Hand-over note after the visit to the structured-cabling installer

They need an unshielded Cat 6 keystone jack: an RJ45 socket that joins a fixed four-pair cable to a patch cord in wall plates and patch panels. Their fitters wire hundreds a week and don't want to carry a punch-down tool. Cutters and pliers must do for wiring, and ordinary hand tools for rewiring.

- **Volume and price:** 2,000,000 a year; a middle-priced product, so cost matters, but not above all.
- **Plate:** standard keystone, 1.5 to 1.6 mm thick, with a 14.7 × 19.3 mm opening and a 14.5 × 16 mm jack face. The jack enters from behind. A finger must free it with 35 N at most.
- **Room:** 19 mm wide and 40 mm deep, measured from the jack's face. Neighbours stay in place.
- **Plug:** IEC 60603-7, eight contacts at 1.02 mm pitch, at least 0.98 N on each, 750 matings. A latched plug must hold against a 75 N pull.
- **Cable:** solid wires of 22 to 26 AWG, insulation up to 1.1 mm, jacket 5.5 to 6.5 mm. It must stand a 50 N tug with the jack in its plate.
- **Electrical:** 1.5 A a contact at up to 57 V DC, and 1,000 V DC withstand. Near-end crosstalk loss must reach 54 dB at 100 MHz and 46 dB at 250 MHz.
- **Surroundings:** dry rooms, -10 to 60 °C. Plastics must be UL 94 V-0.

The maker is a plastics moulder and strip stamper. It has no soldering or circuit-board line, and its press dies yield one piece a stroke.

# The design

## What the jack has to survive

Three forces matter. A plug pulls forward with 75 N, which must reach the back of the plate. The cable pulls rearward with 50 N, which must reach the front of the plate without loading the wire joints. Closing the wires needs pliers, so that squeeze needs a straight path through the jack.

The plug fixes the contacts' order and pitch. Pair 3-6 straddles pair 4-5, so the plug itself makes crosstalk, and the jack has to cancel it.

## One strip from plug to wire

A circuit board between plug springs and wire terminals would make crosstalk easier to tune. It would also need a bought board and sixteen joints in each jack, and this maker has no line for either. Each circuit is therefore one unbroken strip: a spring, a nose bend, a run and a forked blade that cuts through the insulation. The price is that all tuning must be done with the strips' paths.

The strip is phosphor bronze, 0.4 mm thick and 0.49 mm wide. At about 30 mm long, its resistance is 0.000115 Ω·mm × 30 / 0.196 mm² = 18 milliohms. Eight contacts at 1.5 A lose about 0.3 W.

## Where eight forks fit

A fork is 2.3 mm wide. Eight in one row take 18.4 mm, which leaves 0.6 mm of the allowed width for every wall and gap. Four rows of two would add two row spacings of 4.3 mm and make the jack 44.3 mm deep, over the limit. Two rows of four fit. Tall forks 20 mm behind the face take wires 2, 3, 6 and 7; short forks at 24.3 mm take 1, 4, 5 and 8.

The fork's slit is 0.32 mm wide. That is 0.8 of the strip's thickness, the narrowest slot the die should punch, and 0.08 mm under the copper of 26 AWG.

## Closing the wires with pliers

The wires sit in a cap that is pressed onto the forks. A cap pushed on from the rear would make the pliers span some 36 mm, with one jaw on the face round the plug opening. Pressed down across the plug's axis, it needs a span of about 18 mm at the start, from the cap's top to three ribs under the housing.

The wire holes are 1.3 mm across for 1.1 mm insulation. The upper wires run through to a trimming face at the front. Chutes turn the lower ones down, to be trimmed at the cap's underside. At a first click, 2.4 mm above the seat, the thickest wires still lie just above the forks.

A catch in front and two hooks behind hold the cap shut. The catch overlaps its ledge by 0.7 mm and the hooks reach 0.8 mm under the housing's tray. For rewiring, the catch is pushed forward and a screwdriver frees the hooks.

## A housing and a sled

The plug opening must be moulded along the plug's axis, but the contacts' grooves must open downward. One body would need both directions in the same place. A separate sled carries the contacts and slides into the housing from behind, where a ramp 0.65 mm high snaps into the tray.

The springs stand at 30° when free and rock on rounded mandrels in the sled. A comb in the housing holds their tips 0.4 mm below their free height, so they start preloaded and level. The grooves deepen toward the noses at 4°, which lets the runs rise as a plug bends them.

## Turning the crosstalk round

Straight runs would keep the plug's order and add to its coupling. Instead, pairs 1-2, 4-5 and 7-8 cross in their noses. Run 3 then lies between 1 and 5, and run 6 between 4 and 8, with gaps of about 0.5 mm. This reverses the plug's coupling by more than is needed. Near the forks, contact 4 bridges over contact 5 with 0.5 mm of air, and 2 and 7 stand beside 3 and 6; that takes the excess back.

## Holding plate, plug and cable

Two flanges, 16.5 mm across, stop the jack behind the plate. A fixed rib above and a sprung latch below hold it from the front, with 1.7 mm between them and the flanges. The latch is 1.4 mm thick and 11.7 mm long from barb to root, so snapping past its 0.8 mm catch strains it by 1.5 × 1.4 × 0.8 / 11.7² = 1.2%.

The plug's tab bears on two shoulders. If their side roots alone carried 75 N, the shear would be 37.5 / (1.6 × 2.4) = 10 MPa.

Barbed jaws in the sled and a tooth in the cap squeeze the cable into an opening 4.6 mm wide and 4.8 mm high. The pull passes through the sled's ramp at 50 / (4 × 0.65) = 19 MPa, and not through the forks.

## Making two million

The housing is moulded in PC-ABS V0, with the mould opening along the plug's axis and one slide for the tray's pocket. The shoulders open to the rear core. The sled and cap are PC V0. The sled's core carries the grooves; a rear slide in the cap's mould carries the wire pins and frees the hooks.

The contacts are stamped in progressive dies and their noses bent on a multi-slide. They are nickel plated, with tin on the fork and 1.27 micrometres of gold on the spring. All eight differ, and a die yields one piece a stroke, so there are eight dies. The wiring code is moulded 0.2 mm deep into the cap's top: each contact's number, with the upper wires' row in front. A printed label would have more contrast and could show the colours, but its polyester film has no V0 rating. Fitters must therefore know the colours of T568A or T568B by number. No parts are bought ready made.

## Order of assembly

Contacts 1, 3, 4, 6 and 8 are hooked over the mandrels and their forks pressed home. Contacts 2, 5 and 7 follow, because they loop round their partners. The sled slides into the housing with the spring tips in the comb. Spring height, continuity and withstand voltage are tested there, while the contacts can be reached. The installer closes the cap on the wires.

## Check against the brief

- **Plate:** met. The face is 14.4 × 16 mm and the nose grows to 14.6 mm wide at the flanges, inside the 14.7 mm opening. The 1.7 mm gap takes a 1.6 mm plate. The latch stays lightly sprung in the 19.3 mm height.
- **Room:** met, at 16.5 of 19 mm wide and 35.7 of 40 mm deep, so neighbours can stay.
- **Finger release:** to be tested. The estimate is 5 to 6 N at the latch's tip, but about 28 N when pressed behind the plate, which strains the latch's root by about 2%.
- **Plug fit:** to be tested. The contacts keep the 1.02 mm pitch, but draft narrows the opening from 11.99 to 11.83 mm, so it must be gauged.
- **Plug pull, 75 N:** met by calculation. The shoulders see 10 MPa in shear and 37.5 / (1.1 × 1.6) = 21 MPa in bearing, and the flanges under 3 MPa on the plate. PC-ABS yields at about 40 MPa at 60 °C, or 23 MPa in shear.
- **Contact force:** to be tested. The shallowest plug gets an estimated 1.05 N, and up to 0.07 N of that may go as the sled's nose gives. That leaves 0.98 N, the bare limit. If tests show less, the springs must stand higher or be stiffer, and the nose stress be worked out again. Spring height must be checked on every jack.
- **750 matings:** to be tested. The deepest plug may stress the noses to about 720 MPa, so the strip must be spring temper. A six-position plug would permanently bend springs 1 and 8; that stays open until the housing blocks such plugs or the installer rules them out.
- **Wire range:** to be tested. The holes and slits suit 22 to 26 AWG, but 22 AWG opens a fork slightly for good, so rewiring needs the same or a thicker wire. The brief allows no such limit: the forks' arms need reshaping, or the installer must be asked. The jaws' 6.8 mm mouth admits every jacket, but the squeeze on 6.5 mm cable needs a trial.
- **Cable tug, 50 N:** to be tested. The jacket may slip, and the pull tends to lift the latch's barb out of its 0.8 mm catch; that lift must be worked out before the mould is cut.
- **Current and temperature:** to be tested; the estimated rise is 21 K.
- **Withstand voltage:** to be tested. With badly matched plug blades, the gap in the crossed noses may fall to 0.2 mm.
- **Crosstalk:** missed. Between 3-6 and 4-5 the estimate is 53 to 58 dB at 100 MHz, but only 39 to 42 dB at 250 MHz. Between 1-2 and 7-8 it is 52 and 44 dB. The contacts need a new layout, tuned on a network analyser, before the jack is sold as Cat 6. The model doesn't have that layout yet.
- **Tools:** met; cutters and pliers wire it, and a screwdriver helps to reopen it.
- **Flammability:** to be tested. All the plastics are V0 grades, but some ribs of the sled and of the housing's comb are only about 0.4 mm thick, so both grades must be rated V-0 at that thickness.
- **Price:** not costed. The eight contact dies are the main concern.

design.py (build123d, millimetres) builds the pieces and their assembly, and ends with product, the parts list, where each made piece names the folder of its shop programs. Its other words: bodies: what moves as one, the first standing still; joins: how the copies of a body hold; joints: a tree, each at 0 in the pose drawn; after: joints that move first; holds_by: the pair that keeps a setting, or hand, or load; flexible: thin and springy; stops: copies that meet at the end of a range; order: each copy with the way it comes from, and how far; show: about six seconds of the product at work; stands: false if it is held, hung or bolted down; mounted: what a wall, door or bench holds; comes_out: pulls right out; part_of: the larger machine; limbs: a latch, tab or flap that bends as part of its piece; yearly: how many are made in a year; spec: the ratings, loads, sizes and flows of such a product; tools: tool points with their payload.

FILE: design.py
"""Cat 6 unshielded keystone jack: eight one-piece contacts on a sled, and a press-on wire cap."""
from math import cos, radians, sin, tan

from build123d import *


# x runs across, y back from the face, z up from the face's lower edge.
DRAFT = 0.5
SLOPE = tan(radians(DRAFT))
GAP, PLAY, EDGE_R = 0.05, 0.1, 0.3  # a seam, a moulded fit's clearance, outer edges
FAR = 60  # beyond every piece

# Housing: keystone standard, for a panel 1.5 to 1.6 thick with a hole of 14.7 x 19.3
FACE_W, FACE_H, FACE_R = 14.5, 16, 0.2
FLANGE_W, FLANGE_Y, FLANGE_END = 16.5, 9.5, 13.1
COLLAR_W, COLLAR_END, COLLAR_TOP, PAD_X, RECESS_W, RECESS_Y = 15.8, 14.5, 16.3, 5.8, 8.6, 12.8
RIB_W, RIB_Y, RIB_H, CATCH_Y = 11.2, 5.4, 1.3, 7.8
CHEEK_X, CHEEK_Y, CHEEK_Z, KEEL_Z = 4.9, 7.8, -2.6, -1
HEEL_END, HEEL_Z = 16.2, -1.5
ICON_W, ICON_H, ICON_Z, ICON_DEEP = 5.6, 1.4, 2.4, 1.1
LATCH_W, LATCH_T, LATCH_Z, BARB_H = 8, 1.4, -3.3, 0.8
LATCH_TIP, LATCH_ROOT, ROOT_R = 5, 20, 0.5
ANVIL_Y, ANVIL_END, ANVIL_RIB = 21.8, 25, 1.2

# Plug opening: RJ45 jack, IEC 60603-7; 11.9 x 6.8 at mid-depth, with twice the standard's draft
PLUG_W, PLUG_H, SILL_Z, SILL_END, LEAD_IN = 11.99, 6.9, 4.85, 3.2, 0.25
NOTCH_W, NOTCH_Z, TAB_W, TAB_Z, SHOULDER_Y = 6.3, 13.4, 4.06, 15, 2.4
PITCH = 1.02
PLUG_TOP = SILL_Z + PLUG_H
STOP_X, STOP_Y, STOP_Z = 3.3, 8.8, 9.5  # a latched plug has 0.4 to 0.65 of end play
COMB_Y, COMB_END, COMB_Z, COMB_TOP = 9.4, 11.4, 6.1, 8.5  # in the cavity's back wall; the plug's nose passes over it
NOSE_ROOM_Y, NOSE_ROOM_Z = 2, 4.15  # under the sill
SCOOP_W, SCOOP_Y, SCOOP_Z = 1, 2.4, 4.55  # in the sill's underside, so that the outer noses can rise
CORNER_POCKET, REAR_POCKET = (4.5, 6.2, 12.8, 14.9), (-6.6, 6.6, 6.2, 15.05)  # from and to in x and z

# Tray behind the housing; its floor falls to the rear by the draft
TUNNEL_W, TRAY_W, FLOOR_Z, TAIL_END, WEB_Z, WEB_Y, WEB_END = 11.6, 12, 1.3, 34.1, -2, 22.5, 23.5
RAMP_W, RAMP_Y, RAMP_END, RAMP_H = 4, 29, 31.5, 0.65
RAMP_POCKET = (-RAMP_W / 2 - PLAY, RAMP_W / 2 + PLAY, RAMP_Y - 0.3, RAMP_END + GAP)

# Contacts, of spring-temper strip, drawn free; pin 1 is on the right.
# A spring rocks on the sled's mandrel, and its nose and whole run bend with it: a latched plug gets 1.6 N, the shallowest 1 N.
PINS = range(1, 9)
STRIP_T, STRIP_W, BEND_R, RUN_Z = 0.4, 0.49, 0.8, 1.5
NOSE_Y, NOSE_R, SPRING_ANGLE, SPRING_L = 4.75, 1.12, 30, 6.6
SPRING_WAY = Vector(cos(radians(SPRING_ANGLE)), sin(radians(SPRING_ANGLE)))
PRELOAD = 0.4  # a free tip stands so much higher than the comb's roof
# Three pairs cross in their noses, and the runs then couple 3 to 5, 4 to 6, 1 to 3 and 6 to 8 against the plug's crosstalk.
# A second stage couples the plug's way again: 4 bridges back over 5, and 2 and 7 take the top row beside 3 and 6.
RUN_1_X, RUN_5_X = 2.5, 0.55
BRIDGE_PIN, BRIDGE_Y, BRIDGE_L, BRIDGE_H, BRIDGE_ANGLE = 4, 20.5, 2.1, 0.9, 45
OUTER_PINS, CROSS_Z, CROSS_TOP = (2, 5, 7), 2.4, 3.2  # these noses loop round their partners'
TOP_PINS, BOTTOM_PINS = (2, 3, 6, 7), (1, 4, 5, 8)  # the cap's two rows of wires, for T568A or B
TOP_ROW = (4.95, 1.8, -1.8, -4.95), 20, 10.3  # x and y of the forks, z of the wires
BOTTOM_ROW = (4.27, 1.42, -1.42, -4.27), 24.3, 7.6
FORK_W, TIP_W, FORK_OVER, HIP_Z = 2.3, 1.5, 1.6, 3.4
SLIT_W, SLIT_L, MOUTH_W, MOUTH_L = 0.32, 5.4, 1.1, 0.6  # pinches copper of 22 to 26 AWG
NECK_Z = RUN_Z + STRIP_T + BEND_R
STEP_Y = 6.9  # runs 2 and 7 have stepped aside here
# For pins 1 to 4, mirrored for 8 to 5: x of the run at the nose, its corners (x, y) up to the neck, and x of the heel's far edge
ROUTES = {1: (RUN_1_X, [(RUN_1_X, 17.5), (3.54, 18.5)], 5.42), 2: (3.5 * PITCH, [(3.5 * PITCH, 6), (4.45, STEP_Y)], 5.9),
          3: (1.5 * PITCH, [], 2.95), 4: (-RUN_5_X, [(-RUN_5_X, BRIDGE_Y - 0.5), (RUN_5_X, BRIDGE_Y + 0.5)], 2.57)}

# Sled
BODY_W, SKIRT_X, SKIRT_Z, SEAT_Z = 14.6, 6.1, -1.2, 5.1
SLED_W, SLED_Y, RAIL_X, RAIL_Z = 11.2, 3.7, 3.95, 4.8
SHIELD_END, SHIELD_TOP, POST_X, POST_TOP, SIDE_Y, SIDE_END = 17.3, 14, 6, 12.5, 17.8, 23.3
PARTING_Z, DECK_Z, DIP_Y, GROOVE_W, SLED_CHAMFER, TOWER_L = 2.6, 3.5, 7.8, 0.62, 1.2, 2.8
MANDREL_BACK = dict(zip(PINS, (0.6, 1, 0.5, 0.6, 1, 0.5, 1, 0.6)))  # so that the noses can close, and all springs press alike
RELIEF_Y, OUTER_RELIEF_Y, RELIEF_ANGLE = 10.5, 14.5, 4  # from here the grooves deepen toward the noses, so that the runs can rise
PRESS = 0.08  # a fork's hips are so much wider than its slot
CATCH_W, CATCH_T, CATCH_BARB_W, CATCH_BARB_END = 10, 1.1, 5, 18.2
YOKE_Y, YOKE_END, YOKE_TOP, WAIST_X, CLICK_Z = 29, 31.1, 11.3, 5, 2.3
GRIP_YS, GRIP_L, SADDLE_W, SADDLE_Z = (29.9, 32.5), 1.2, 8, 8
JAWS = [(0.8, 6.3), (2.25, 7.7), (2.35, 9.3), (3.4, YOKE_TOP)]  # half the notch, for cable 5.5 to 6.5 across

# Wire cap
CAP_Y, CAP_END, CAP_TOP, ROOF_Z = 18.9, 30.5, 12.8, 11.5
SHELF_X, SHELF_Y, SHELF_Z, LUG_END, LUG_Z = 4.3, 31.2, 7.2, 35.7, 5.8
BEVEL_Z, BEVEL_END = 1.2, 27.6
CAP_LEAN = (FACE_H - SEAT_Z) * SLOPE
HUMP_R, HUMP_AT = 4.2, (0, 31.3, 9.9)
WINDOW_W, WINDOW_L, WINDOW_R, WINDOW_Z = 1.6, 1.3, 0.4, 11.6
LEDGE_X, LEDGE_Y, TRIM_Y, BLOCK_END = 5.9, 17.5, 18.4, 25.7
WIRE_D, FUNNEL_D, FUNNEL_L, CHUTE_R, SLOT_L, SLOT_MOUTH = 1.3, 1.6, 0.6, 2.4, 0.6, 1.3
TONGUE_X, TONGUE_Y, TONGUE_GAP, TOOTH_W, TOOTH_Z = 5.15, 27.8, 1.1, 6, 11.1
HOOK_X, HOOK_Z = 5, -0.15
CODE_W, CODE_H, CODE_LINE, CODE_DEEP, CODE_YS = 0.9, 1.8, 0.3, 0.2, (22.2, 25.2)
STROKES = {"a": (0, 1), "b": (1, 0.5), "c": (1, -0.5), "d": (0, -1), "e": (-1, -0.5), "f": (-1, 0.5), "g": (0, 0)}  # of a seven-stroke numeral
NUMBERS = dict(zip(PINS, ("bc", "abdeg", "abcdg", "bcfg", "acdfg", "acdefg", "abc", "abcdefg")))


def across(y):
    """The upright plane at y; it faces the front."""
    return Plane.XZ.offset(-y)


def rect(u0, u1, v0, v1):
    return [(u0, v0), (u1, v0), (u1, v1), (u0, v1)]


def both_sides(half):
    return half + [(-u, v) for u, v in reversed(half)]


def prism(plane, outline, depth, taper=0):
    """An outline extruded from a plane; with a positive taper its sides lean in as it goes."""
    with BuildPart(mode=Mode.PRIVATE) as body:
        with BuildSketch(plane):
            Polygon(*outline, align=None)
        extrude(amount=depth, dir=plane.z_dir)
        if taper:
            sides = [face for face in body.faces() if abs(face.normal_at().dot(plane.z_dir)) < 0.5]
            draft(sides, plane, taper if depth > 0 else -taper)
    return body.part


def bar(profile, width=FAR, x=0):
    """A side profile (y, z) extruded to a width about x."""
    return prism(Plane.YZ.offset(x - width / 2), profile, width)


def floor_z(y):
    return FLOOR_Z - y * SLOPE


def lane(pin):
    return (4.5 - pin) * PITCH


def nose(pin):
    """Centre (y, z) and inside radius of the nose bend. The outer noses take a smaller one, so that all springs lie in one plane."""
    radius = BEND_R if pin in OUTER_PINS else NOSE_R
    return NOSE_Y - (NOSE_R - radius) / tan(radians(SPRING_ANGLE / 2)), RUN_Z + STRIP_T + radius, radius


def spring_point(along, over):
    """y and z on the springs: along them from the inner noses, and over their underside."""
    return Vector(nose(3)[:2]) + along * SPRING_WAY + (NOSE_R + over) * SPRING_WAY.rotate(Axis.Z, 90)


def mandrel(pin):
    """Centre (y, z) of the round on which a spring rocks."""
    return Vector(nose(3)[:2]) + MANDREL_BACK[pin] * SPRING_WAY


def rear_cores():
    """The housing's hollows that open to the rear: sled tunnel, channel behind the shoulders, recess and pockets."""
    rear = across(COLLAR_END)
    with BuildPart(mode=Mode.PRIVATE) as cores:
        add(prism(rear, rect(-TUNNEL_W / 2, TUNNEL_W / 2, floor_z(COLLAR_END), SEAT_Z), COLLAR_END - SILL_END, DRAFT))
        add(prism(across(SILL_END), rect(-RECESS_W / 2, RECESS_W / 2, floor_z(SILL_END), NOSE_ROOM_Z), SILL_END - NOSE_ROOM_Y, DRAFT))
        scoop = [(SCOOP_Y, NOSE_ROOM_Z - PLAY), (SILL_END, NOSE_ROOM_Z - PLAY), (SILL_END, SCOOP_Z), (SCOOP_Y, NOSE_ROOM_Z)]
        add([bar(scoop, SCOOP_W, lane(pin)) for pin in OUTER_PINS])
        add(prism(across(SHOULDER_Y), rect(-NOTCH_W / 2, NOTCH_W / 2, COMB_TOP, TAB_Z), SHOULDER_Y - COLLAR_END, -DRAFT))
        add(prism(rear, rect(-RECESS_W / 2, RECESS_W / 2, SILL_Z, COLLAR_TOP), COLLAR_END - RECESS_Y))
        add(prism(rear, rect(*REAR_POCKET), COLLAR_END - COMB_END, DRAFT))
        add(prism(rear, rect(-RECESS_W / 2, RECESS_W / 2, SILL_Z, COMB_TOP), COLLAR_END - COMB_END, DRAFT))
        corner = prism(rear, rect(*CORNER_POCKET), COLLAR_END - SHOULDER_Y, DRAFT)
        add([corner, corner.mirror(Plane.YZ)])
    return cores.part


def latch_channel():
    """The room round the latch, open to the front and below, between the cheeks and the tray's webs."""
    growth = FLANGE_Y * SLOPE
    return prism(across(FLANGE_Y), rect(growth - CHEEK_X, CHEEK_X - growth, -FAR, -growth), FLANGE_Y - LATCH_ROOT - ROOT_R, DRAFT)


def make_housing():
    growth = FLANGE_Y * SLOPE
    side = (FACE_W - growth) / 2  # the drafted nose has its full width at mid-length
    with BuildPart() as housing:
        # Nose, with a keel and a cheek on each side of the latch, and the fixed rib
        add(prism(across(0), both_sides([(CHEEK_X, 0), (CHEEK_X, CHEEK_Z), (side, CHEEK_Z), (side, FACE_H)]), -FLANGE_Y, -DRAFT))
        fillet(housing.edges().filter_by_position(Axis.Z, FACE_H, FAR).filter_by_position(Axis.Y, 1, CATCH_Y), EDGE_R)
        fillet(housing.faces().sort_by(Axis.Y)[0].edges().filter_by_position(Axis.Z, 1, FAR), FACE_R)
        add(bar([(0, 0), (CHEEK_Y, KEEL_Z), (CHEEK_Y, -FAR), (0, -FAR)]), mode=Mode.SUBTRACT)
        add(bar([(RIB_Y, FACE_H), (CATCH_Y, FACE_H), (CATCH_Y, FACE_H + RIB_H), (CATCH_Y - 0.2, FACE_H + RIB_H)], RIB_W))

        # Stop flanges, collar and heels
        for width, end in ((FLANGE_W, FLANGE_END), (COLLAR_W, COLLAR_END)):
            outline = both_sides([(width / 2, CHEEK_Z), (width / 2, COLLAR_TOP), (PAD_X, COLLAR_TOP), (PAD_X, FACE_H + growth)])
            add(prism(across(FLANGE_Y), outline, FLANGE_Y - end, DRAFT))
        add(bar(rect(COLLAR_END, HEEL_END, HEEL_Z, -2 * PLAY), COLLAR_W - 2 * PLAY))
        add(bar([(FLANGE_END, -FAR), (FLANGE_END, CHEEK_Z + PLAY), (COLLAR_END, HEEL_Z), (COLLAR_END, -FAR)]), mode=Mode.SUBTRACT)

        # Tray, with two webs that carry the latch's root, and the pocket for the sled's ramp
        tray = [(FLANGE_END, WEB_Z), (WEB_Y, WEB_Z + PLAY), (WEB_END, -GAP - PLAY), (TAIL_END, -GAP),
                (TAIL_END, floor_z(TAIL_END)), (COLLAR_END, floor_z(COLLAR_END)), (FLANGE_END, 0)]
        add(bar(tray) & prism(across(FLANGE_END), rect(-TRAY_W / 2, TRAY_W / 2, -FAR, FAR), FLANGE_END - TAIL_END, DRAFT))
        add(latch_channel(), mode=Mode.SUBTRACT)
        add(prism(Plane.XY.offset(KEEL_Z), rect(*RAMP_POCKET), SEAT_Z), mode=Mode.SUBTRACT)

        # Panel latch, a cantilever that points forward; behind its root three ribs under the forks take the pliers' jaw
        root_z = LATCH_Z + 2 * (LATCH_ROOT - CATCH_Y) * SLOPE
        latch = bar([(LATCH_TIP, LATCH_Z + LATCH_T), (LATCH_TIP, LATCH_Z + 0.7), (CATCH_Y - 0.4, LATCH_Z - BARB_H), (CATCH_Y, LATCH_Z - BARB_H),
                     (CATCH_Y, LATCH_Z), (LATCH_ROOT, root_z), (ANVIL_END, root_z + GAP), (ANVIL_END, 0),
                     (LATCH_ROOT, 0), (LATCH_ROOT, root_z + LATCH_T)])
        slot = prism(across(ANVIL_END), rect(ANVIL_RIB / 2, LATCH_W / 2 - ANVIL_RIB, -FAR, FAR), ANVIL_END - ANVIL_Y, DRAFT)
        add((latch & prism(across(ANVIL_END), rect(-LATCH_W / 2, LATCH_W / 2, -FAR, FAR), ANVIL_END, DRAFT)) - slot - slot.mirror(Plane.YZ))
        fillet(housing.edges().filter_by(Axis.X).sort_by_distance((0, LATCH_ROOT, root_z + LATCH_T))[0], ROOT_R)

        # Plug cavity with its stepped notch, lead-in and stop blocks
        add(prism(across(0), rect(-PLUG_W / 2, PLUG_W / 2, SILL_Z, PLUG_TOP), -COMB_Y, DRAFT), mode=Mode.SUBTRACT)
        notch = both_sides([(NOTCH_W / 2, STOP_Z), (NOTCH_W / 2, NOTCH_Z), (TAB_W / 2, NOTCH_Z), (TAB_W / 2, TAB_Z)])
        add(prism(across(0), notch, -SHOULDER_Y), mode=Mode.SUBTRACT)
        chamfer(housing.faces().sort_by(Axis.Y)[0].inner_wires()[0].edges(), LEAD_IN)
        stop = prism(across(STOP_Y), rect(STOP_X, PLUG_W / 2, STOP_Z, PLUG_TOP), STOP_Y - COMB_Y)
        add([stop, stop.mirror(Plane.YZ)])
        add(rear_cores(), mode=Mode.SUBTRACT)

        # Comb: each spring's tip presses on the roof of a slot, which falls to the rear so that the tip never leaves it
        mouth, roof, middle = GROOVE_W / 2 + PLAY, spring_point(SPRING_L, STRIP_T).Y - PRELOAD, (COMB_Y + COMB_END) / 2
        with BuildPart(mode=Mode.SUBTRACT):
            with BuildSketch(across(COMB_Y)):
                with Locations([(lane(pin), 0) for pin in PINS]):
                    Polygon(*both_sides([(mouth, SILL_Z), (mouth, COMB_Z), (GROOVE_W / 2, COMB_Z + 0.3), (GROOVE_W / 2, roof)]), align=None)
            extrude(amount=COMB_Y - COMB_END)
            add(bar([(middle, roof), (COMB_END, roof - 0.5), (COMB_END, roof)]), mode=Mode.SUBTRACT)
            add(bar([(COMB_Y, SILL_Z), (COMB_END, SILL_Z), (COMB_END, COMB_Z), (middle + 0.3, COMB_Z), (COMB_Y, COMB_Z + 0.6)], 2 * lane(1)))

        # Slot in the face, under the opening
        with BuildSketch(across(0)):
            with Locations((0, ICON_Z)):
                RectangleRounded(ICON_W, ICON_H, FACE_R)
        extrude(amount=-ICON_DEEP, mode=Mode.SUBTRACT)
    return housing.part


def fork_place(pin):
    """x and y of a contact's fork, and z of its wire."""
    pins, (columns, y, z) = (TOP_PINS, TOP_ROW) if pin in TOP_PINS else (BOTTOM_PINS, BOTTOM_ROW)
    return columns[pins.index(pin)], y, z


def route(pin):
    """The run's centre line from the nose to the fork, and x of the heel's far edge."""
    side, (start, corners, heel) = (1, ROUTES[pin]) if pin in ROUTES else (-1, ROUTES[9 - pin])
    line = [(side * start, nose(pin)[0]), *[(side * x, y) for x, y in corners]]
    return line + [(line[-1][0], fork_place(pin)[1] - BEND_R - STRIP_T / 2)], side * heel


def bridge(pin, z, spare=0):
    """The corners (y, z) of the bridge in a run at height z, from front to rear, with room to spare at each end. Most runs have none."""
    top, ramp = BRIDGE_L / 2 + spare, BRIDGE_H / tan(radians(BRIDGE_ANGLE))
    return [(BRIDGE_Y - u, z + v) for u, v in both_sides([(top + ramp, 0), (top, BRIDGE_H)])] if pin == BRIDGE_PIN else []


def band(line, width):
    """The outline of a strip along a line of points, with mitred corners and square ends."""
    points = [Vector(point) for point in line]
    sides = [(b - a).normalized().rotate(Axis.Z, 90) for a, b in zip(points, points[1:])]
    mitres = [(a + b) / (1 + a.dot(b)) * (width / 2) for a, b in zip(sides[:1] + sides, sides + sides[-1:])]
    outline = [p - m for p, m in zip(points, mitres)] + [p + m for p, m in zip(points, mitres)][::-1]
    return [(p.X, p.Y) for p in outline]


def fork_outline(pin):
    """The fork from the front (x, z): a heel that stands on the tray beside the neck, hips, tapered arms, V mouth and slit."""
    x, y, wire_z = fork_place(pin)
    line, heel = route(pin)
    neck, sole, tip = line[-1][0], floor_z(y - STRIP_T / 2), wire_z + FORK_OVER
    way, root, relief = 1 if heel > neck else -1, tip - SLIT_L, NECK_Z + STRIP_T / 2
    far, near, toe = (neck + way * u for u in (-STRIP_W / 2, STRIP_W / 2, STRIP_W / 2 + SLIT_W))
    foot = [(far, relief), (far, NECK_Z), (near, NECK_Z), (near, relief), (toe, relief), (toe, sole), (heel, sole), (heel, NECK_Z)]
    arm = [(FORK_W / 2, HIP_Z), (FORK_W / 2, root), (TIP_W / 2, tip), (MOUTH_W / 2, tip),
           (SLIT_W / 2, tip - MOUTH_L), (SLIT_W / 2, root + SLIT_W / 4), (SLIT_W / 4, root)]
    return foot + [(x + way * u, z) for u, z in both_sides(arm)]


def contact_tail(pin):
    """The run and its neck, from the side and then from above, and the fork."""
    (*line, neck), y, middle = route(pin)[0], fork_place(pin)[1], RUN_Z + STRIP_T / 2
    with BuildPart(mode=Mode.PRIVATE) as tail:
        with BuildSketch(Plane.YZ):
            with BuildLine():
                FilletPolyline((0, middle), *bridge(pin, middle), (y, middle), (y, NECK_Z + STRIP_T / 2), radius=BEND_R + STRIP_T / 2)
            trace(line_width=STRIP_T)
        extrude(amount=BODY_W, both=True)
        add(prism(Plane.XY, band([*line, (neck[0], FAR)], STRIP_W), DECK_Z), mode=Mode.INTERSECT)
        add(prism(across(y + STRIP_T / 2), fork_outline(pin), STRIP_T))
    return tail.part


def make_contact(pin):
    y, _, radius = nose(pin)
    run_x, _ = route(pin)[0][0]
    with BuildPart() as contact:
        # Nose and spring from the side, then from the front, where the strip changes lane
        with BuildSketch(Plane.YZ):
            with BuildLine():
                bend = JernArc((y, RUN_Z + STRIP_T / 2), (-1, 0), radius + STRIP_T / 2, SPRING_ANGLE - 180)
                Line(bend @ 1, spring_point(SPRING_L, STRIP_T / 2))
            trace(line_width=STRIP_T)
        extrude(amount=BODY_W, both=True)
        front = [(run_x, 0), (run_x, CROSS_Z), (lane(pin), CROSS_TOP), (lane(pin), FACE_H)]
        add(prism(across(0), band(front, STRIP_W), -FAR), mode=Mode.INTERSECT)
        add(contact_tail(pin))
    return contact.part


def fork_slot(pin):
    """A fork's slot from the side, under and over the deck. Each part backs one face of the fork, and flares at the other to let it swing in."""
    _, y, wire_z = fork_place(pin)
    front, rear = y - STRIP_T / 2 - GAP, y + STRIP_T / 2 + GAP
    lean = (wire_z + FORK_OVER - SEAT_Z) / (y - NOSE_Y)
    throat = [(rear, DECK_Z), (front, DECK_Z)]
    return throat + [(front - lean * SEAT_Z, 0), (rear, 0)], throat + [(front, SEAT_Z), (rear + lean * (SEAT_Z - DECK_Z), SEAT_Z)]


def relief(y, z):
    """A line from the front that falls to (y, z) at the grooves' angle."""
    return [(0, z + y * tan(radians(RELIEF_ANGLE))), (y, z)]

def sled_cores():
    """The sled's hollows that open downward: for each contact a groove and room for neck and fork, and the window under the catch's barb."""
    roof = RUN_Z + STRIP_T + GAP
    with BuildPart(mode=Mode.PRIVATE) as cores:
        for pin in PINS:
            (start, *corners, neck), (x, y, _) = route(pin)[0], fork_place(pin)
            ramp = relief(OUTER_RELIEF_Y if pin in OUTER_PINS else RELIEF_Y, roof)
            depth = bar([(0, 0), *ramp, *bridge(pin, roof, 2 * PLAY), (FAR, roof), (FAR, 0)])
            add(prism(Plane.XY, band([(start[0], 0), *corners, (neck[0], y)], GROOVE_W), DECK_Z) & depth)
            add(bar(fork_slot(pin)[0], GROOVE_W, neck[0]))
            add(bar(fork_slot(pin)[0], FORK_W - PRESS, x))
        window = rect(-CATCH_BARB_W / 2, CATCH_BARB_W / 2, SHIELD_END, CATCH_BARB_END)
        add(prism(Plane.XY.offset(CAP_TOP + PLAY), window, -CAP_TOP, -DRAFT))
    return cores.part


def make_sled():
    parting, front, lean = Plane.XY.offset(PARTING_Z), COLLAR_END + 2 * PLAY, (SHIELD_TOP - RAIL_Z) * SLOPE
    inside = SKIRT_X - PLAY
    plan = both_sides([(SLED_W / 2, SLED_Y), (SLED_W / 2, front), (BODY_W / 2, front), (BODY_W / 2, SIDE_END), (inside, SIDE_END),
                       (inside, BLOCK_END), (WAIST_X, BLOCK_END), (WAIST_X, YOKE_Y), (inside, YOKE_Y), (inside, YOKE_END),
                       (SLED_W / 2, YOKE_END), (SLED_W / 2, TAIL_END)])
    with BuildPart() as sled:
        add(prism(parting, plan, SHIELD_TOP - PARTING_Z, DRAFT))
        add(prism(parting, plan, SKIRT_Z - PARTING_Z, DRAFT))

        # Top: rails that rise behind the plug to fit the tunnel; then the posts and the yoke, between which the cap slides down to its seat
        fit = SEAT_Z - GAP - PLAY
        rails = [(0, RAIL_Z), (STOP_Y, RAIL_Z), (COMB_Y, fit), (front + GAP, fit), (front + GAP + lean, SHIELD_TOP), (0, SHIELD_TOP)]
        add(bar(rails), mode=Mode.SUBTRACT)
        behind = [(SHIELD_END, SHIELD_TOP), (SHIELD_END, POST_TOP), (CAP_Y - GAP - lean, POST_TOP), (CAP_Y - GAP, SEAT_Z),
                  (BLOCK_END - GAP, SEAT_Z), (BLOCK_END - GAP, DECK_Z), (YOKE_Y + GAP / 2, DECK_Z), (YOKE_Y + PLAY, YOKE_TOP - 1),
                  (YOKE_Y + 0.6, YOKE_TOP), (YOKE_END - 0.6, YOKE_TOP), (YOKE_END - PLAY, YOKE_TOP - 1), (YOKE_END - GAP / 2, DECK_Z),
                  (FAR, DECK_Z), (FAR, SHIELD_TOP)]
        add(bar(behind), mode=Mode.SUBTRACT)

        # The deck is sunk under the springs, between the posts and under the trimmed wires, leaving a tower for each row of forks
        crown = mandrel(2).X + 0.6
        add(bar([(crown, RAIL_Z), (DIP_Y, DECK_Z), (SHIELD_END, DECK_Z), (SHIELD_END, FAR), (crown, FAR)], 2 * RAIL_X), mode=Mode.SUBTRACT)
        for z, start, end in ((SEAT_Z, COLLAR_END, CAP_Y), (DECK_Z, COLLAR_END, CATCH_BARB_END + PLAY),
                              (DECK_Z, TOP_ROW[1] + TOWER_L / 2, BOTTOM_ROW[1] - TOWER_L / 2)):
            add(prism(Plane.XY.offset(z), rect(-POST_X, POST_X, start, end), SHIELD_TOP, -DRAFT), mode=Mode.SUBTRACT)

        # The wall behind the housing is a catch; its barb snaps over the cap's front ledge
        add(prism(Plane.XY.offset(DECK_Z), rect(-CATCH_W / 2, CATCH_W / 2, SHIELD_END - CATCH_T - 2 * PLAY, SHIELD_END), SHIELD_TOP - DECK_Z, DRAFT))
        add(bar([(SHIELD_END - 0.3, DECK_Z), (SHIELD_END, DECK_Z), (SHIELD_END, CAP_TOP + PLAY), (CATCH_BARB_END, CAP_TOP + PLAY),
                 (CATCH_BARB_END, CAP_TOP + 0.3), (SHIELD_END - PLAY, SHIELD_TOP), (SHIELD_END - 0.3, SHIELD_TOP)], CATCH_BARB_W))

        # Underside: it lies on the tray, between side walls that clear the housing's heels; the ramp snaps into the tray
        add(bar([(0, FLOOR_Z), (FAR, floor_z(FAR)), (FAR, -FAR), (0, -FAR)], 2 * SKIRT_X), mode=Mode.SUBTRACT)
        add(bar(rect(0, SIDE_Y, -FAR, 0)), mode=Mode.SUBTRACT)
        chamfer(sled.edges().filter_by(Axis.X).sort_by_distance((0, SLED_Y, FLOOR_Z))[0], SLED_CHAMFER)
        ribs = [(0, 0), (RELIEF_Y, 0), *reversed(relief(RELIEF_Y, floor_z(RELIEF_Y)))]  # their edges follow the grooves up
        add(bar(ribs, 2 * lane(1)), mode=Mode.SUBTRACT)
        crest = floor_z(RAMP_END) - RAMP_H
        add(bar([(RAMP_Y, floor_z(RAMP_Y)), (RAMP_END - 0.4, crest), (RAMP_END, crest), (RAMP_END, FLOOR_Z), (RAMP_Y, FLOOR_Z)], RAMP_W))

        # The rails stand clear of the tray as far back as the step in runs 2 and 7, which slides in from the front
        clear = [(0, 0), (0, FLOOR_Z + SLED_CHAMFER), (STEP_Y, FLOOR_Z + SLED_CHAMFER), (STEP_Y + SLED_CHAMFER, 0)]
        add(bar(clear) - bar(clear, 2 * lane(1)), mode=Mode.SUBTRACT)

        # First click: the cap's hooks ride over a lip on the tail and wait under it, with the wires just above the forks
        edge = [(HOOK_X - PLAY, 0), (HOOK_X - PLAY, CLICK_Z), (SLED_W / 2, CLICK_Z), (SLED_W / 2, PARTING_Z), (HOOK_X, DECK_Z),
                (SKIRT_X, DECK_Z), (SKIRT_X, 0)]
        lip = prism(across(YOKE_END), edge, YOKE_END - FAR)
        add([lip, lip.mirror(Plane.YZ)], mode=Mode.SUBTRACT)

        # Cable grip: jaws with a barbed edge in the yoke, and a saddle behind it
        add(prism(Plane.XY.offset(DECK_Z), rect(-SADDLE_W / 2, SADDLE_W / 2, GRIP_YS[1], GRIP_YS[1] + GRIP_L), SADDLE_Z - DECK_Z, DRAFT))
        add(prism(Plane.XY.offset(DECK_Z), rect(-JAWS[-1][0], JAWS[-1][0], BLOCK_END, GRIP_YS[0]), YOKE_TOP, -DRAFT), mode=Mode.SUBTRACT)
        add(prism(across(YOKE_Y), both_sides(JAWS), YOKE_Y - FAR), mode=Mode.SUBTRACT)
        for y in GRIP_YS:
            add(prism(across(y + 0.25), both_sides(JAWS), -GRIP_L, -25), mode=Mode.SUBTRACT)

        # For each contact a groove, a mandrel between two ribs, and a slot into which its fork is pressed
        add(sled_cores(), mode=Mode.SUBTRACT)
        add(bar(rect(0, mandrel(3).X - NOSE_R + PLAY, 0, FAR), 2 * RAIL_X), mode=Mode.SUBTRACT)
        for pin in PINS:
            centre = mandrel(pin)
            with BuildSketch(Plane.YZ.offset(lane(pin))):
                Polygon((0, 0), (centre.X, 0), centre, (DIP_Y, DECK_Z), (DIP_Y, SEAT_Z), (0, SEAT_Z), align=None)
                with Locations(centre):
                    Circle(NOSE_R, mode=Mode.SUBTRACT)
            extrude(amount=GROOVE_W / 2, both=True, mode=Mode.SUBTRACT)
            add(bar(fork_slot(pin)[1], FORK_W - PRESS, fork_place(pin)[0]), mode=Mode.SUBTRACT)
    return sled.part


def cap_edge():
    """The cap's lower edge from the side, front to rear."""
    return [(CAP_Y, SEAT_Z), (SIDE_END + GAP, SEAT_Z), (SIDE_END + PLAY, BEVEL_Z), (BEVEL_END, SKIRT_Z),
            (TAIL_END - PLAY, SKIRT_Z), (TAIL_END, SEAT_Z), (LUG_END, LUG_Z)]


def cap_side():
    """The cap's whole outline from the side, with room for the hump."""
    return cap_edge() + [(LUG_END, SHELF_Z), (CAP_END + CAP_LEAN, SHELF_Z), (CAP_END, FACE_H), (CAP_Y + CAP_LEAN, FACE_H)]


def wire_holes(end):
    """The eight wire holes with their funnels, back to y = end. The top row runs through to the trimming face, the bottom row to its forks."""
    with BuildPart(mode=Mode.PRIVATE) as holes:
        for (columns, _, z), start in ((TOP_ROW, TRIM_Y - 0.5), (BOTTOM_ROW, BOTTOM_ROW[1])):
            for x in columns:
                with BuildSketch(Plane(origin=(x, 0, z))):
                    Polygon((0, start), (WIRE_D / 2, start), (WIRE_D / 2, BLOCK_END - FUNNEL_L), (FUNNEL_D / 2, BLOCK_END - 0.2),
                            (FUNNEL_D / 2, end), (0, end), align=None)
                revolve(axis=Axis((x, 0, z), (0, 1, 0)))
    return holes.part


def make_wire_cap():
    with BuildPart() as cap:
        # Shell: roof with its hump, side walls and rear lugs
        add(prism(Plane.XY.offset(CAP_TOP), rect(-BODY_W / 2, BODY_W / 2, 0, FAR), LATCH_Z - CAP_TOP, -DRAFT))
        fillet(cap.edges().filter_by(Axis.Y).group_by(Axis.Z)[-1], EDGE_R)
        with Locations(HUMP_AT):
            Sphere(HUMP_R)
        add(bar(cap_side()), mode=Mode.INTERSECT)
        for z, taper in ((ROOF_Z, DRAFT), (LATCH_Z, -DRAFT)):
            add(prism(Plane.XY.offset(SEAT_Z), rect(-SKIRT_X, SKIRT_X, 0, FAR), z - SEAT_Z, taper), mode=Mode.SUBTRACT)

        # Wire block; its front is the top row's trimming face, under a ledge with a lead-in for the sled's catch
        add(bar([(CAP_Y + CAP_LEAN, SEAT_Z), (BLOCK_END, SEAT_Z), (BLOCK_END + PLAY, ROOF_Z + GAP), (CAP_Y + CAP_LEAN, ROOF_Z + GAP)],
                2 * (SKIRT_X + GAP)))
        ledge = [(LEDGE_Y, CAP_TOP), (LEDGE_Y, CAP_TOP - 0.3), (LEDGE_Y + 0.6, ROOF_Z), (TRIM_Y, ROOF_Z), (TRIM_Y + CAP_LEAN, SEAT_Z),
                 (TOP_ROW[1], SEAT_Z), (TOP_ROW[1], CAP_TOP)]
        add(bar(ledge) & prism(Plane.XY.offset(CAP_TOP), rect(-LEDGE_X, LEDGE_X, 0, FAR), -CAP_TOP, DRAFT))
        add(wire_holes(BLOCK_END + 1), mode=Mode.SUBTRACT)

        # A chute turns each bottom wire down, walled off from the tall forks, to be trimmed flush with the open underside
        columns, y, z = BOTTOM_ROW
        for x in columns:
            with BuildSketch(Plane.YZ.offset(x)) as chute:
                Polygon(*rect(y - SLOT_L - CHUTE_R, y, 0, z + WIRE_D / 2), align=None)
                fillet(chute.vertices().group_by(Axis.Y)[-1].sort_by(Axis.X)[0], CHUTE_R)
            extrude(amount=WIRE_D / 2, both=True, mode=Mode.SUBTRACT)

        # A funnelled slot for each fork crosses its wire's hole; the tall forks end in the windows
        for pin in PINS:
            x, y, z = fork_place(pin)
            top = z + FORK_OVER + PLAY
            funnel = both_sides([(SLOT_MOUTH / 2, SEAT_Z), (SLOT_L / 2 + PLAY, SEAT_Z + FUNNEL_L), (SLOT_L / 2, top)])
            slot = both_sides([(FORK_W / 2 + PLAY, SEAT_Z), (FORK_W / 2 - PLAY, top)])
            add(bar([(y + u, v) for u, v in funnel]) & prism(across(0), [(x + u, v) for u, v in slot], -FAR), mode=Mode.SUBTRACT)
        with BuildSketch(Plane.XY.offset(CAP_TOP)):
            with Locations([(x, TOP_ROW[1]) for x in TOP_ROW[0]]):
                RectangleRounded(WINDOW_W, WINDOW_L, WINDOW_R)
        extrude(amount=WINDOW_Z - CAP_TOP, mode=Mode.SUBTRACT)

        # Wiring code: the contacts' numbers, sunk into the top and read from behind, with the upper wires' row in front
        with BuildSketch(Plane.XY.offset(CAP_TOP)):
            for pin in PINS:
                x, y = fork_place(pin)[0], CODE_YS[pin in BOTTOM_PINS]
                for u, v in [STROKES[name] for name in NUMBERS[pin]]:
                    with Locations((x - u * CODE_W / 2, y - v * CODE_H / 2)):
                        Rectangle(*((CODE_LINE, CODE_H / 2 + CODE_LINE) if u else (CODE_W + CODE_LINE, CODE_LINE)))
        extrude(amount=-CODE_DEEP, mode=Mode.SUBTRACT)

        # A tooth bites the cable from above, opposite the sled's jaws
        add(bar([(GRIP_YS[0], ROOF_Z), (GRIP_YS[0], TOOTH_Z), (GRIP_YS[0] + 0.2, TOOTH_Z), (CAP_END, ROOF_Z)], TOOTH_W))

        # The sled's yoke runs between a tongue and the shelf and hook of each side wall; the walls spring out to snap under the tray
        wall = SKIRT_X + 0.3
        tongue = prism(Plane.XY.offset(SHELF_Z), rect(TONGUE_X, wall, TONGUE_Y, YOKE_Y - GAP), BEVEL_Z - SHELF_Z, DRAFT)
        tongue -= bar(rect(0, FAR, SEAT_Z - TONGUE_GAP, SEAT_Z))  # so that it does not stiffen the wall
        shelf = prism(across(SHELF_Y), rect(SHELF_X, wall, SEAT_Z, SHELF_Z), SHELF_Y - TAIL_END)
        barb = [(wall, HOOK_Z), (HOOK_X, HOOK_Z), (HOOK_X, HOOK_Z - 0.15), (HOOK_X + 0.85, SKIRT_Z), (wall, SKIRT_Z)]
        hook = prism(across(SHELF_Y), barb, SHELF_Y - TAIL_END + 0.2)
        for part in (tongue, shelf, hook):
            add([part, part.mirror(Plane.YZ)])
    return cap.part


LIFT = BARB_H - LATCH_Z
HOME = Location((0, 0, LIFT))
CAP_STROKE, FIRST_CLICK, FITTING_SWING = 9, CLICK_Z - HOOK_Z - GAP, 40
HOOK_SWING, CATCH_SWING, LATCH_SWING, SPRING_SWING, SPRING_HINGE_Z = 9.5, 6.2, 6, 8, 2.4
HOOKS = {"right hook": 1, "left hook": -1}
CAP_FREED = {**dict.fromkeys(HOOKS, HOOK_SWING), "cap catch": CATCH_SWING}
SPRINGS = [f"spring {pin}" for pin in PINS]
CONTACTS = [f"Contact {pin}-1" for pin in PINS]


def fitting(pins):
    """A row of contacts is hooked over the mandrels from the front, and its forks are swung into their slots and pressed home."""
    return {"put": [CONTACTS[pin - 1] for pin in pins], "turn": {"at": [0, NOSE_Y, SEAT_Z + LIFT], "axis": [-1, 0, 0], "angle": FITTING_SWING},
            "from": [0, -1, tan(radians(FITTING_SWING - SPRING_ANGLE))], "travel": 22}


product = {
    "name": "Cat 6 UTP keystone jack",
    "yearly": 2000000,
    "pieces": {
        "Housing": {"folder": "housing", "material": "PC-ABS V0", "finish": "#0d58a6 plastic"},
        "Sled": {"folder": "sled", "material": "PC V0", "finish": "#d8d8be plastic"},
        "Wire cap": {"folder": "wire_cap", "material": "PC V0", "finish": "#d8d8be plastic"},
        **{f"Contact {pin}": {"folder": f"contact_{pin}", "material": "phosphor bronze", "finish": "gold", "flexible": True} for pin in PINS},
    },
    "bodies": {"socket": ["Housing-1", "Sled-1", *CONTACTS], "cap": ["Wire cap-1"]},
    "joins": [["Sled-1", "Housing-1", "snap"], *[[copy, "Sled-1", "press"] for copy in CONTACTS]],
    "joints": [{"name": "cap", "type": "slide", "on": "socket", "moves": "cap", "at": [0, BLOCK_END, CAP_TOP + LIFT], "axis": [0, 0, 1],
                "range": [0, CAP_STROKE], "comes_out": True, "after": CAP_FREED, "holds_by": ["Wire cap-1", "Housing-1"]}],
    "stops": [{"joint": "cap", "at": 0, "between": ["Wire cap-1", "Sled-1"]}],
    "limbs": [
        {"name": "latch", "of": "Housing-1", "box": [[-LATCH_W / 2, 0, -FAR], [LATCH_W / 2, LATCH_ROOT - ROOT_R, LATCH_Z + LATCH_T + 0.4]],
         "at": [0, LATCH_ROOT - ROOT_R, LATCH_Z + LATCH_T + LIFT], "axis": [-1, 0, 0], "range": [0, LATCH_SWING]},
        {"name": "cap catch", "of": "Sled-1", "box": [[-CATCH_W / 2, SHIELD_END - CATCH_T - 0.3, DECK_Z + GAP], [CATCH_W / 2, CATCH_BARB_END + GAP, FAR]],
         "at": [0, SHIELD_END - CATCH_T / 2, DECK_Z + GAP + LIFT], "axis": [1, 0, 0], "range": [0, CATCH_SWING]},
        *[{"name": name, "of": "Wire cap-1", "box": [[min(0, side * FAR), 0, -FAR], [max(0, side * FAR), FAR, SEAT_Z - GAP]],
           "at": [side * (SKIRT_X + BODY_W / 2) / 2, SHELF_Y, SEAT_Z - GAP + LIFT], "axis": [0, -side, 0], "range": [0, HOOK_SWING]}
          for name, side in HOOKS.items()],
        *[{"name": name, "of": copy, "box": [[-BODY_W, 0, SPRING_HINGE_Z], [BODY_W, COLLAR_END, STOP_Z]],
           "at": [lane(pin), nose(pin)[0] - nose(pin)[2] - PLAY, SPRING_HINGE_Z + LIFT], "axis": [-1, 0, 0], "range": [0, SPRING_SWING]}
          for pin, name, copy in zip(PINS, SPRINGS, CONTACTS)],
    ],
    "order": [
        {"group": "insert", "steps": [{"put": ["Sled-1"]}, fitting([pin for pin in PINS if pin not in OUTER_PINS]), fitting(OUTER_PINS)]},
        {"put": ["Housing-1"]},
        {"put": ["@insert"], "from": [0, 1, 0], "travel": 33},
        {"put": ["Wire cap-1"], "from": [0, 0, 1], "travel": 16},
    ],
    "show": [
        {"move": CAP_FREED, "seconds": 0.5},
        {"move": {"cap": CAP_STROKE}, "seconds": 0.9},
        {"move": {"cap": FIRST_CLICK}, "seconds": 0.8},
        {"move": {"cap": 0}, "seconds": 0.5},
        {"move": dict.fromkeys(CAP_FREED, 0), "seconds": 0.3},
        {"move": {"latch": LATCH_SWING}, "seconds": 0.6},
        {"move": {"latch": 0}, "seconds": 0.4},
        {"move": dict.fromkeys(SPRINGS, SPRING_SWING), "seconds": 1},
        {"move": dict.fromkeys(SPRINGS, 0), "seconds": 1},
    ],
    "stands": False,
    "mounted": ["Housing-1"],
    "part_of": "patch panel or wall plate",
    "spec": {
        "size": [FLANGE_W, LUG_END, FACE_H + RIB_H + LIFT], "grams": 6, "volts": 57, "watts": 0.3,  # watts: its own loss
        "mates": [["Housing-1", "RJ45 jack"], ["Housing-1", "keystone jack"]],
        # The jack is rocked off its rib as it is drawn out; only wiring it takes cutters and pliers
        "swap": {"pull": [0, 1, 0], "grip": "Wire cap-1", "release": "latch", "tools": False},
        "amps": dict.fromkeys(CONTACTS, 1.5),
        "loads": [  # a pull on the latched plug, and one on the cable
            {"on": "Housing-1", "newtons": 75, "way": [0, -1, 0], "at": [(NOTCH_W + TAB_W) / 4, SHOULDER_Y, (NOTCH_Z + TAB_Z) / 2 + LIFT]},
            {"on": "Sled-1", "newtons": 50, "way": [0, 1, 0], "at": [JAWS[1][0], GRIP_YS[0], JAWS[1][1] + LIFT]},
        ],
    },
}

if __name__ == "__main__":
    assembly = Compound(children=[
        HOME * make_housing(),  # Housing-1
        HOME * make_sled(),  # Sled-1
        HOME * make_contact(1),  # Contact 1-1
        HOME * make_contact(2),  # Contact 2-1
        HOME * make_contact(3),  # Contact 3-1
        HOME * make_contact(4),  # Contact 4-1
        HOME * make_contact(5),  # Contact 5-1
        HOME * make_contact(6),  # Contact 6-1
        HOME * make_contact(7),  # Contact 7-1
        HOME * make_contact(8),  # Contact 8-1
        HOME * make_wire_cap(),  # Wire cap-1
    ])
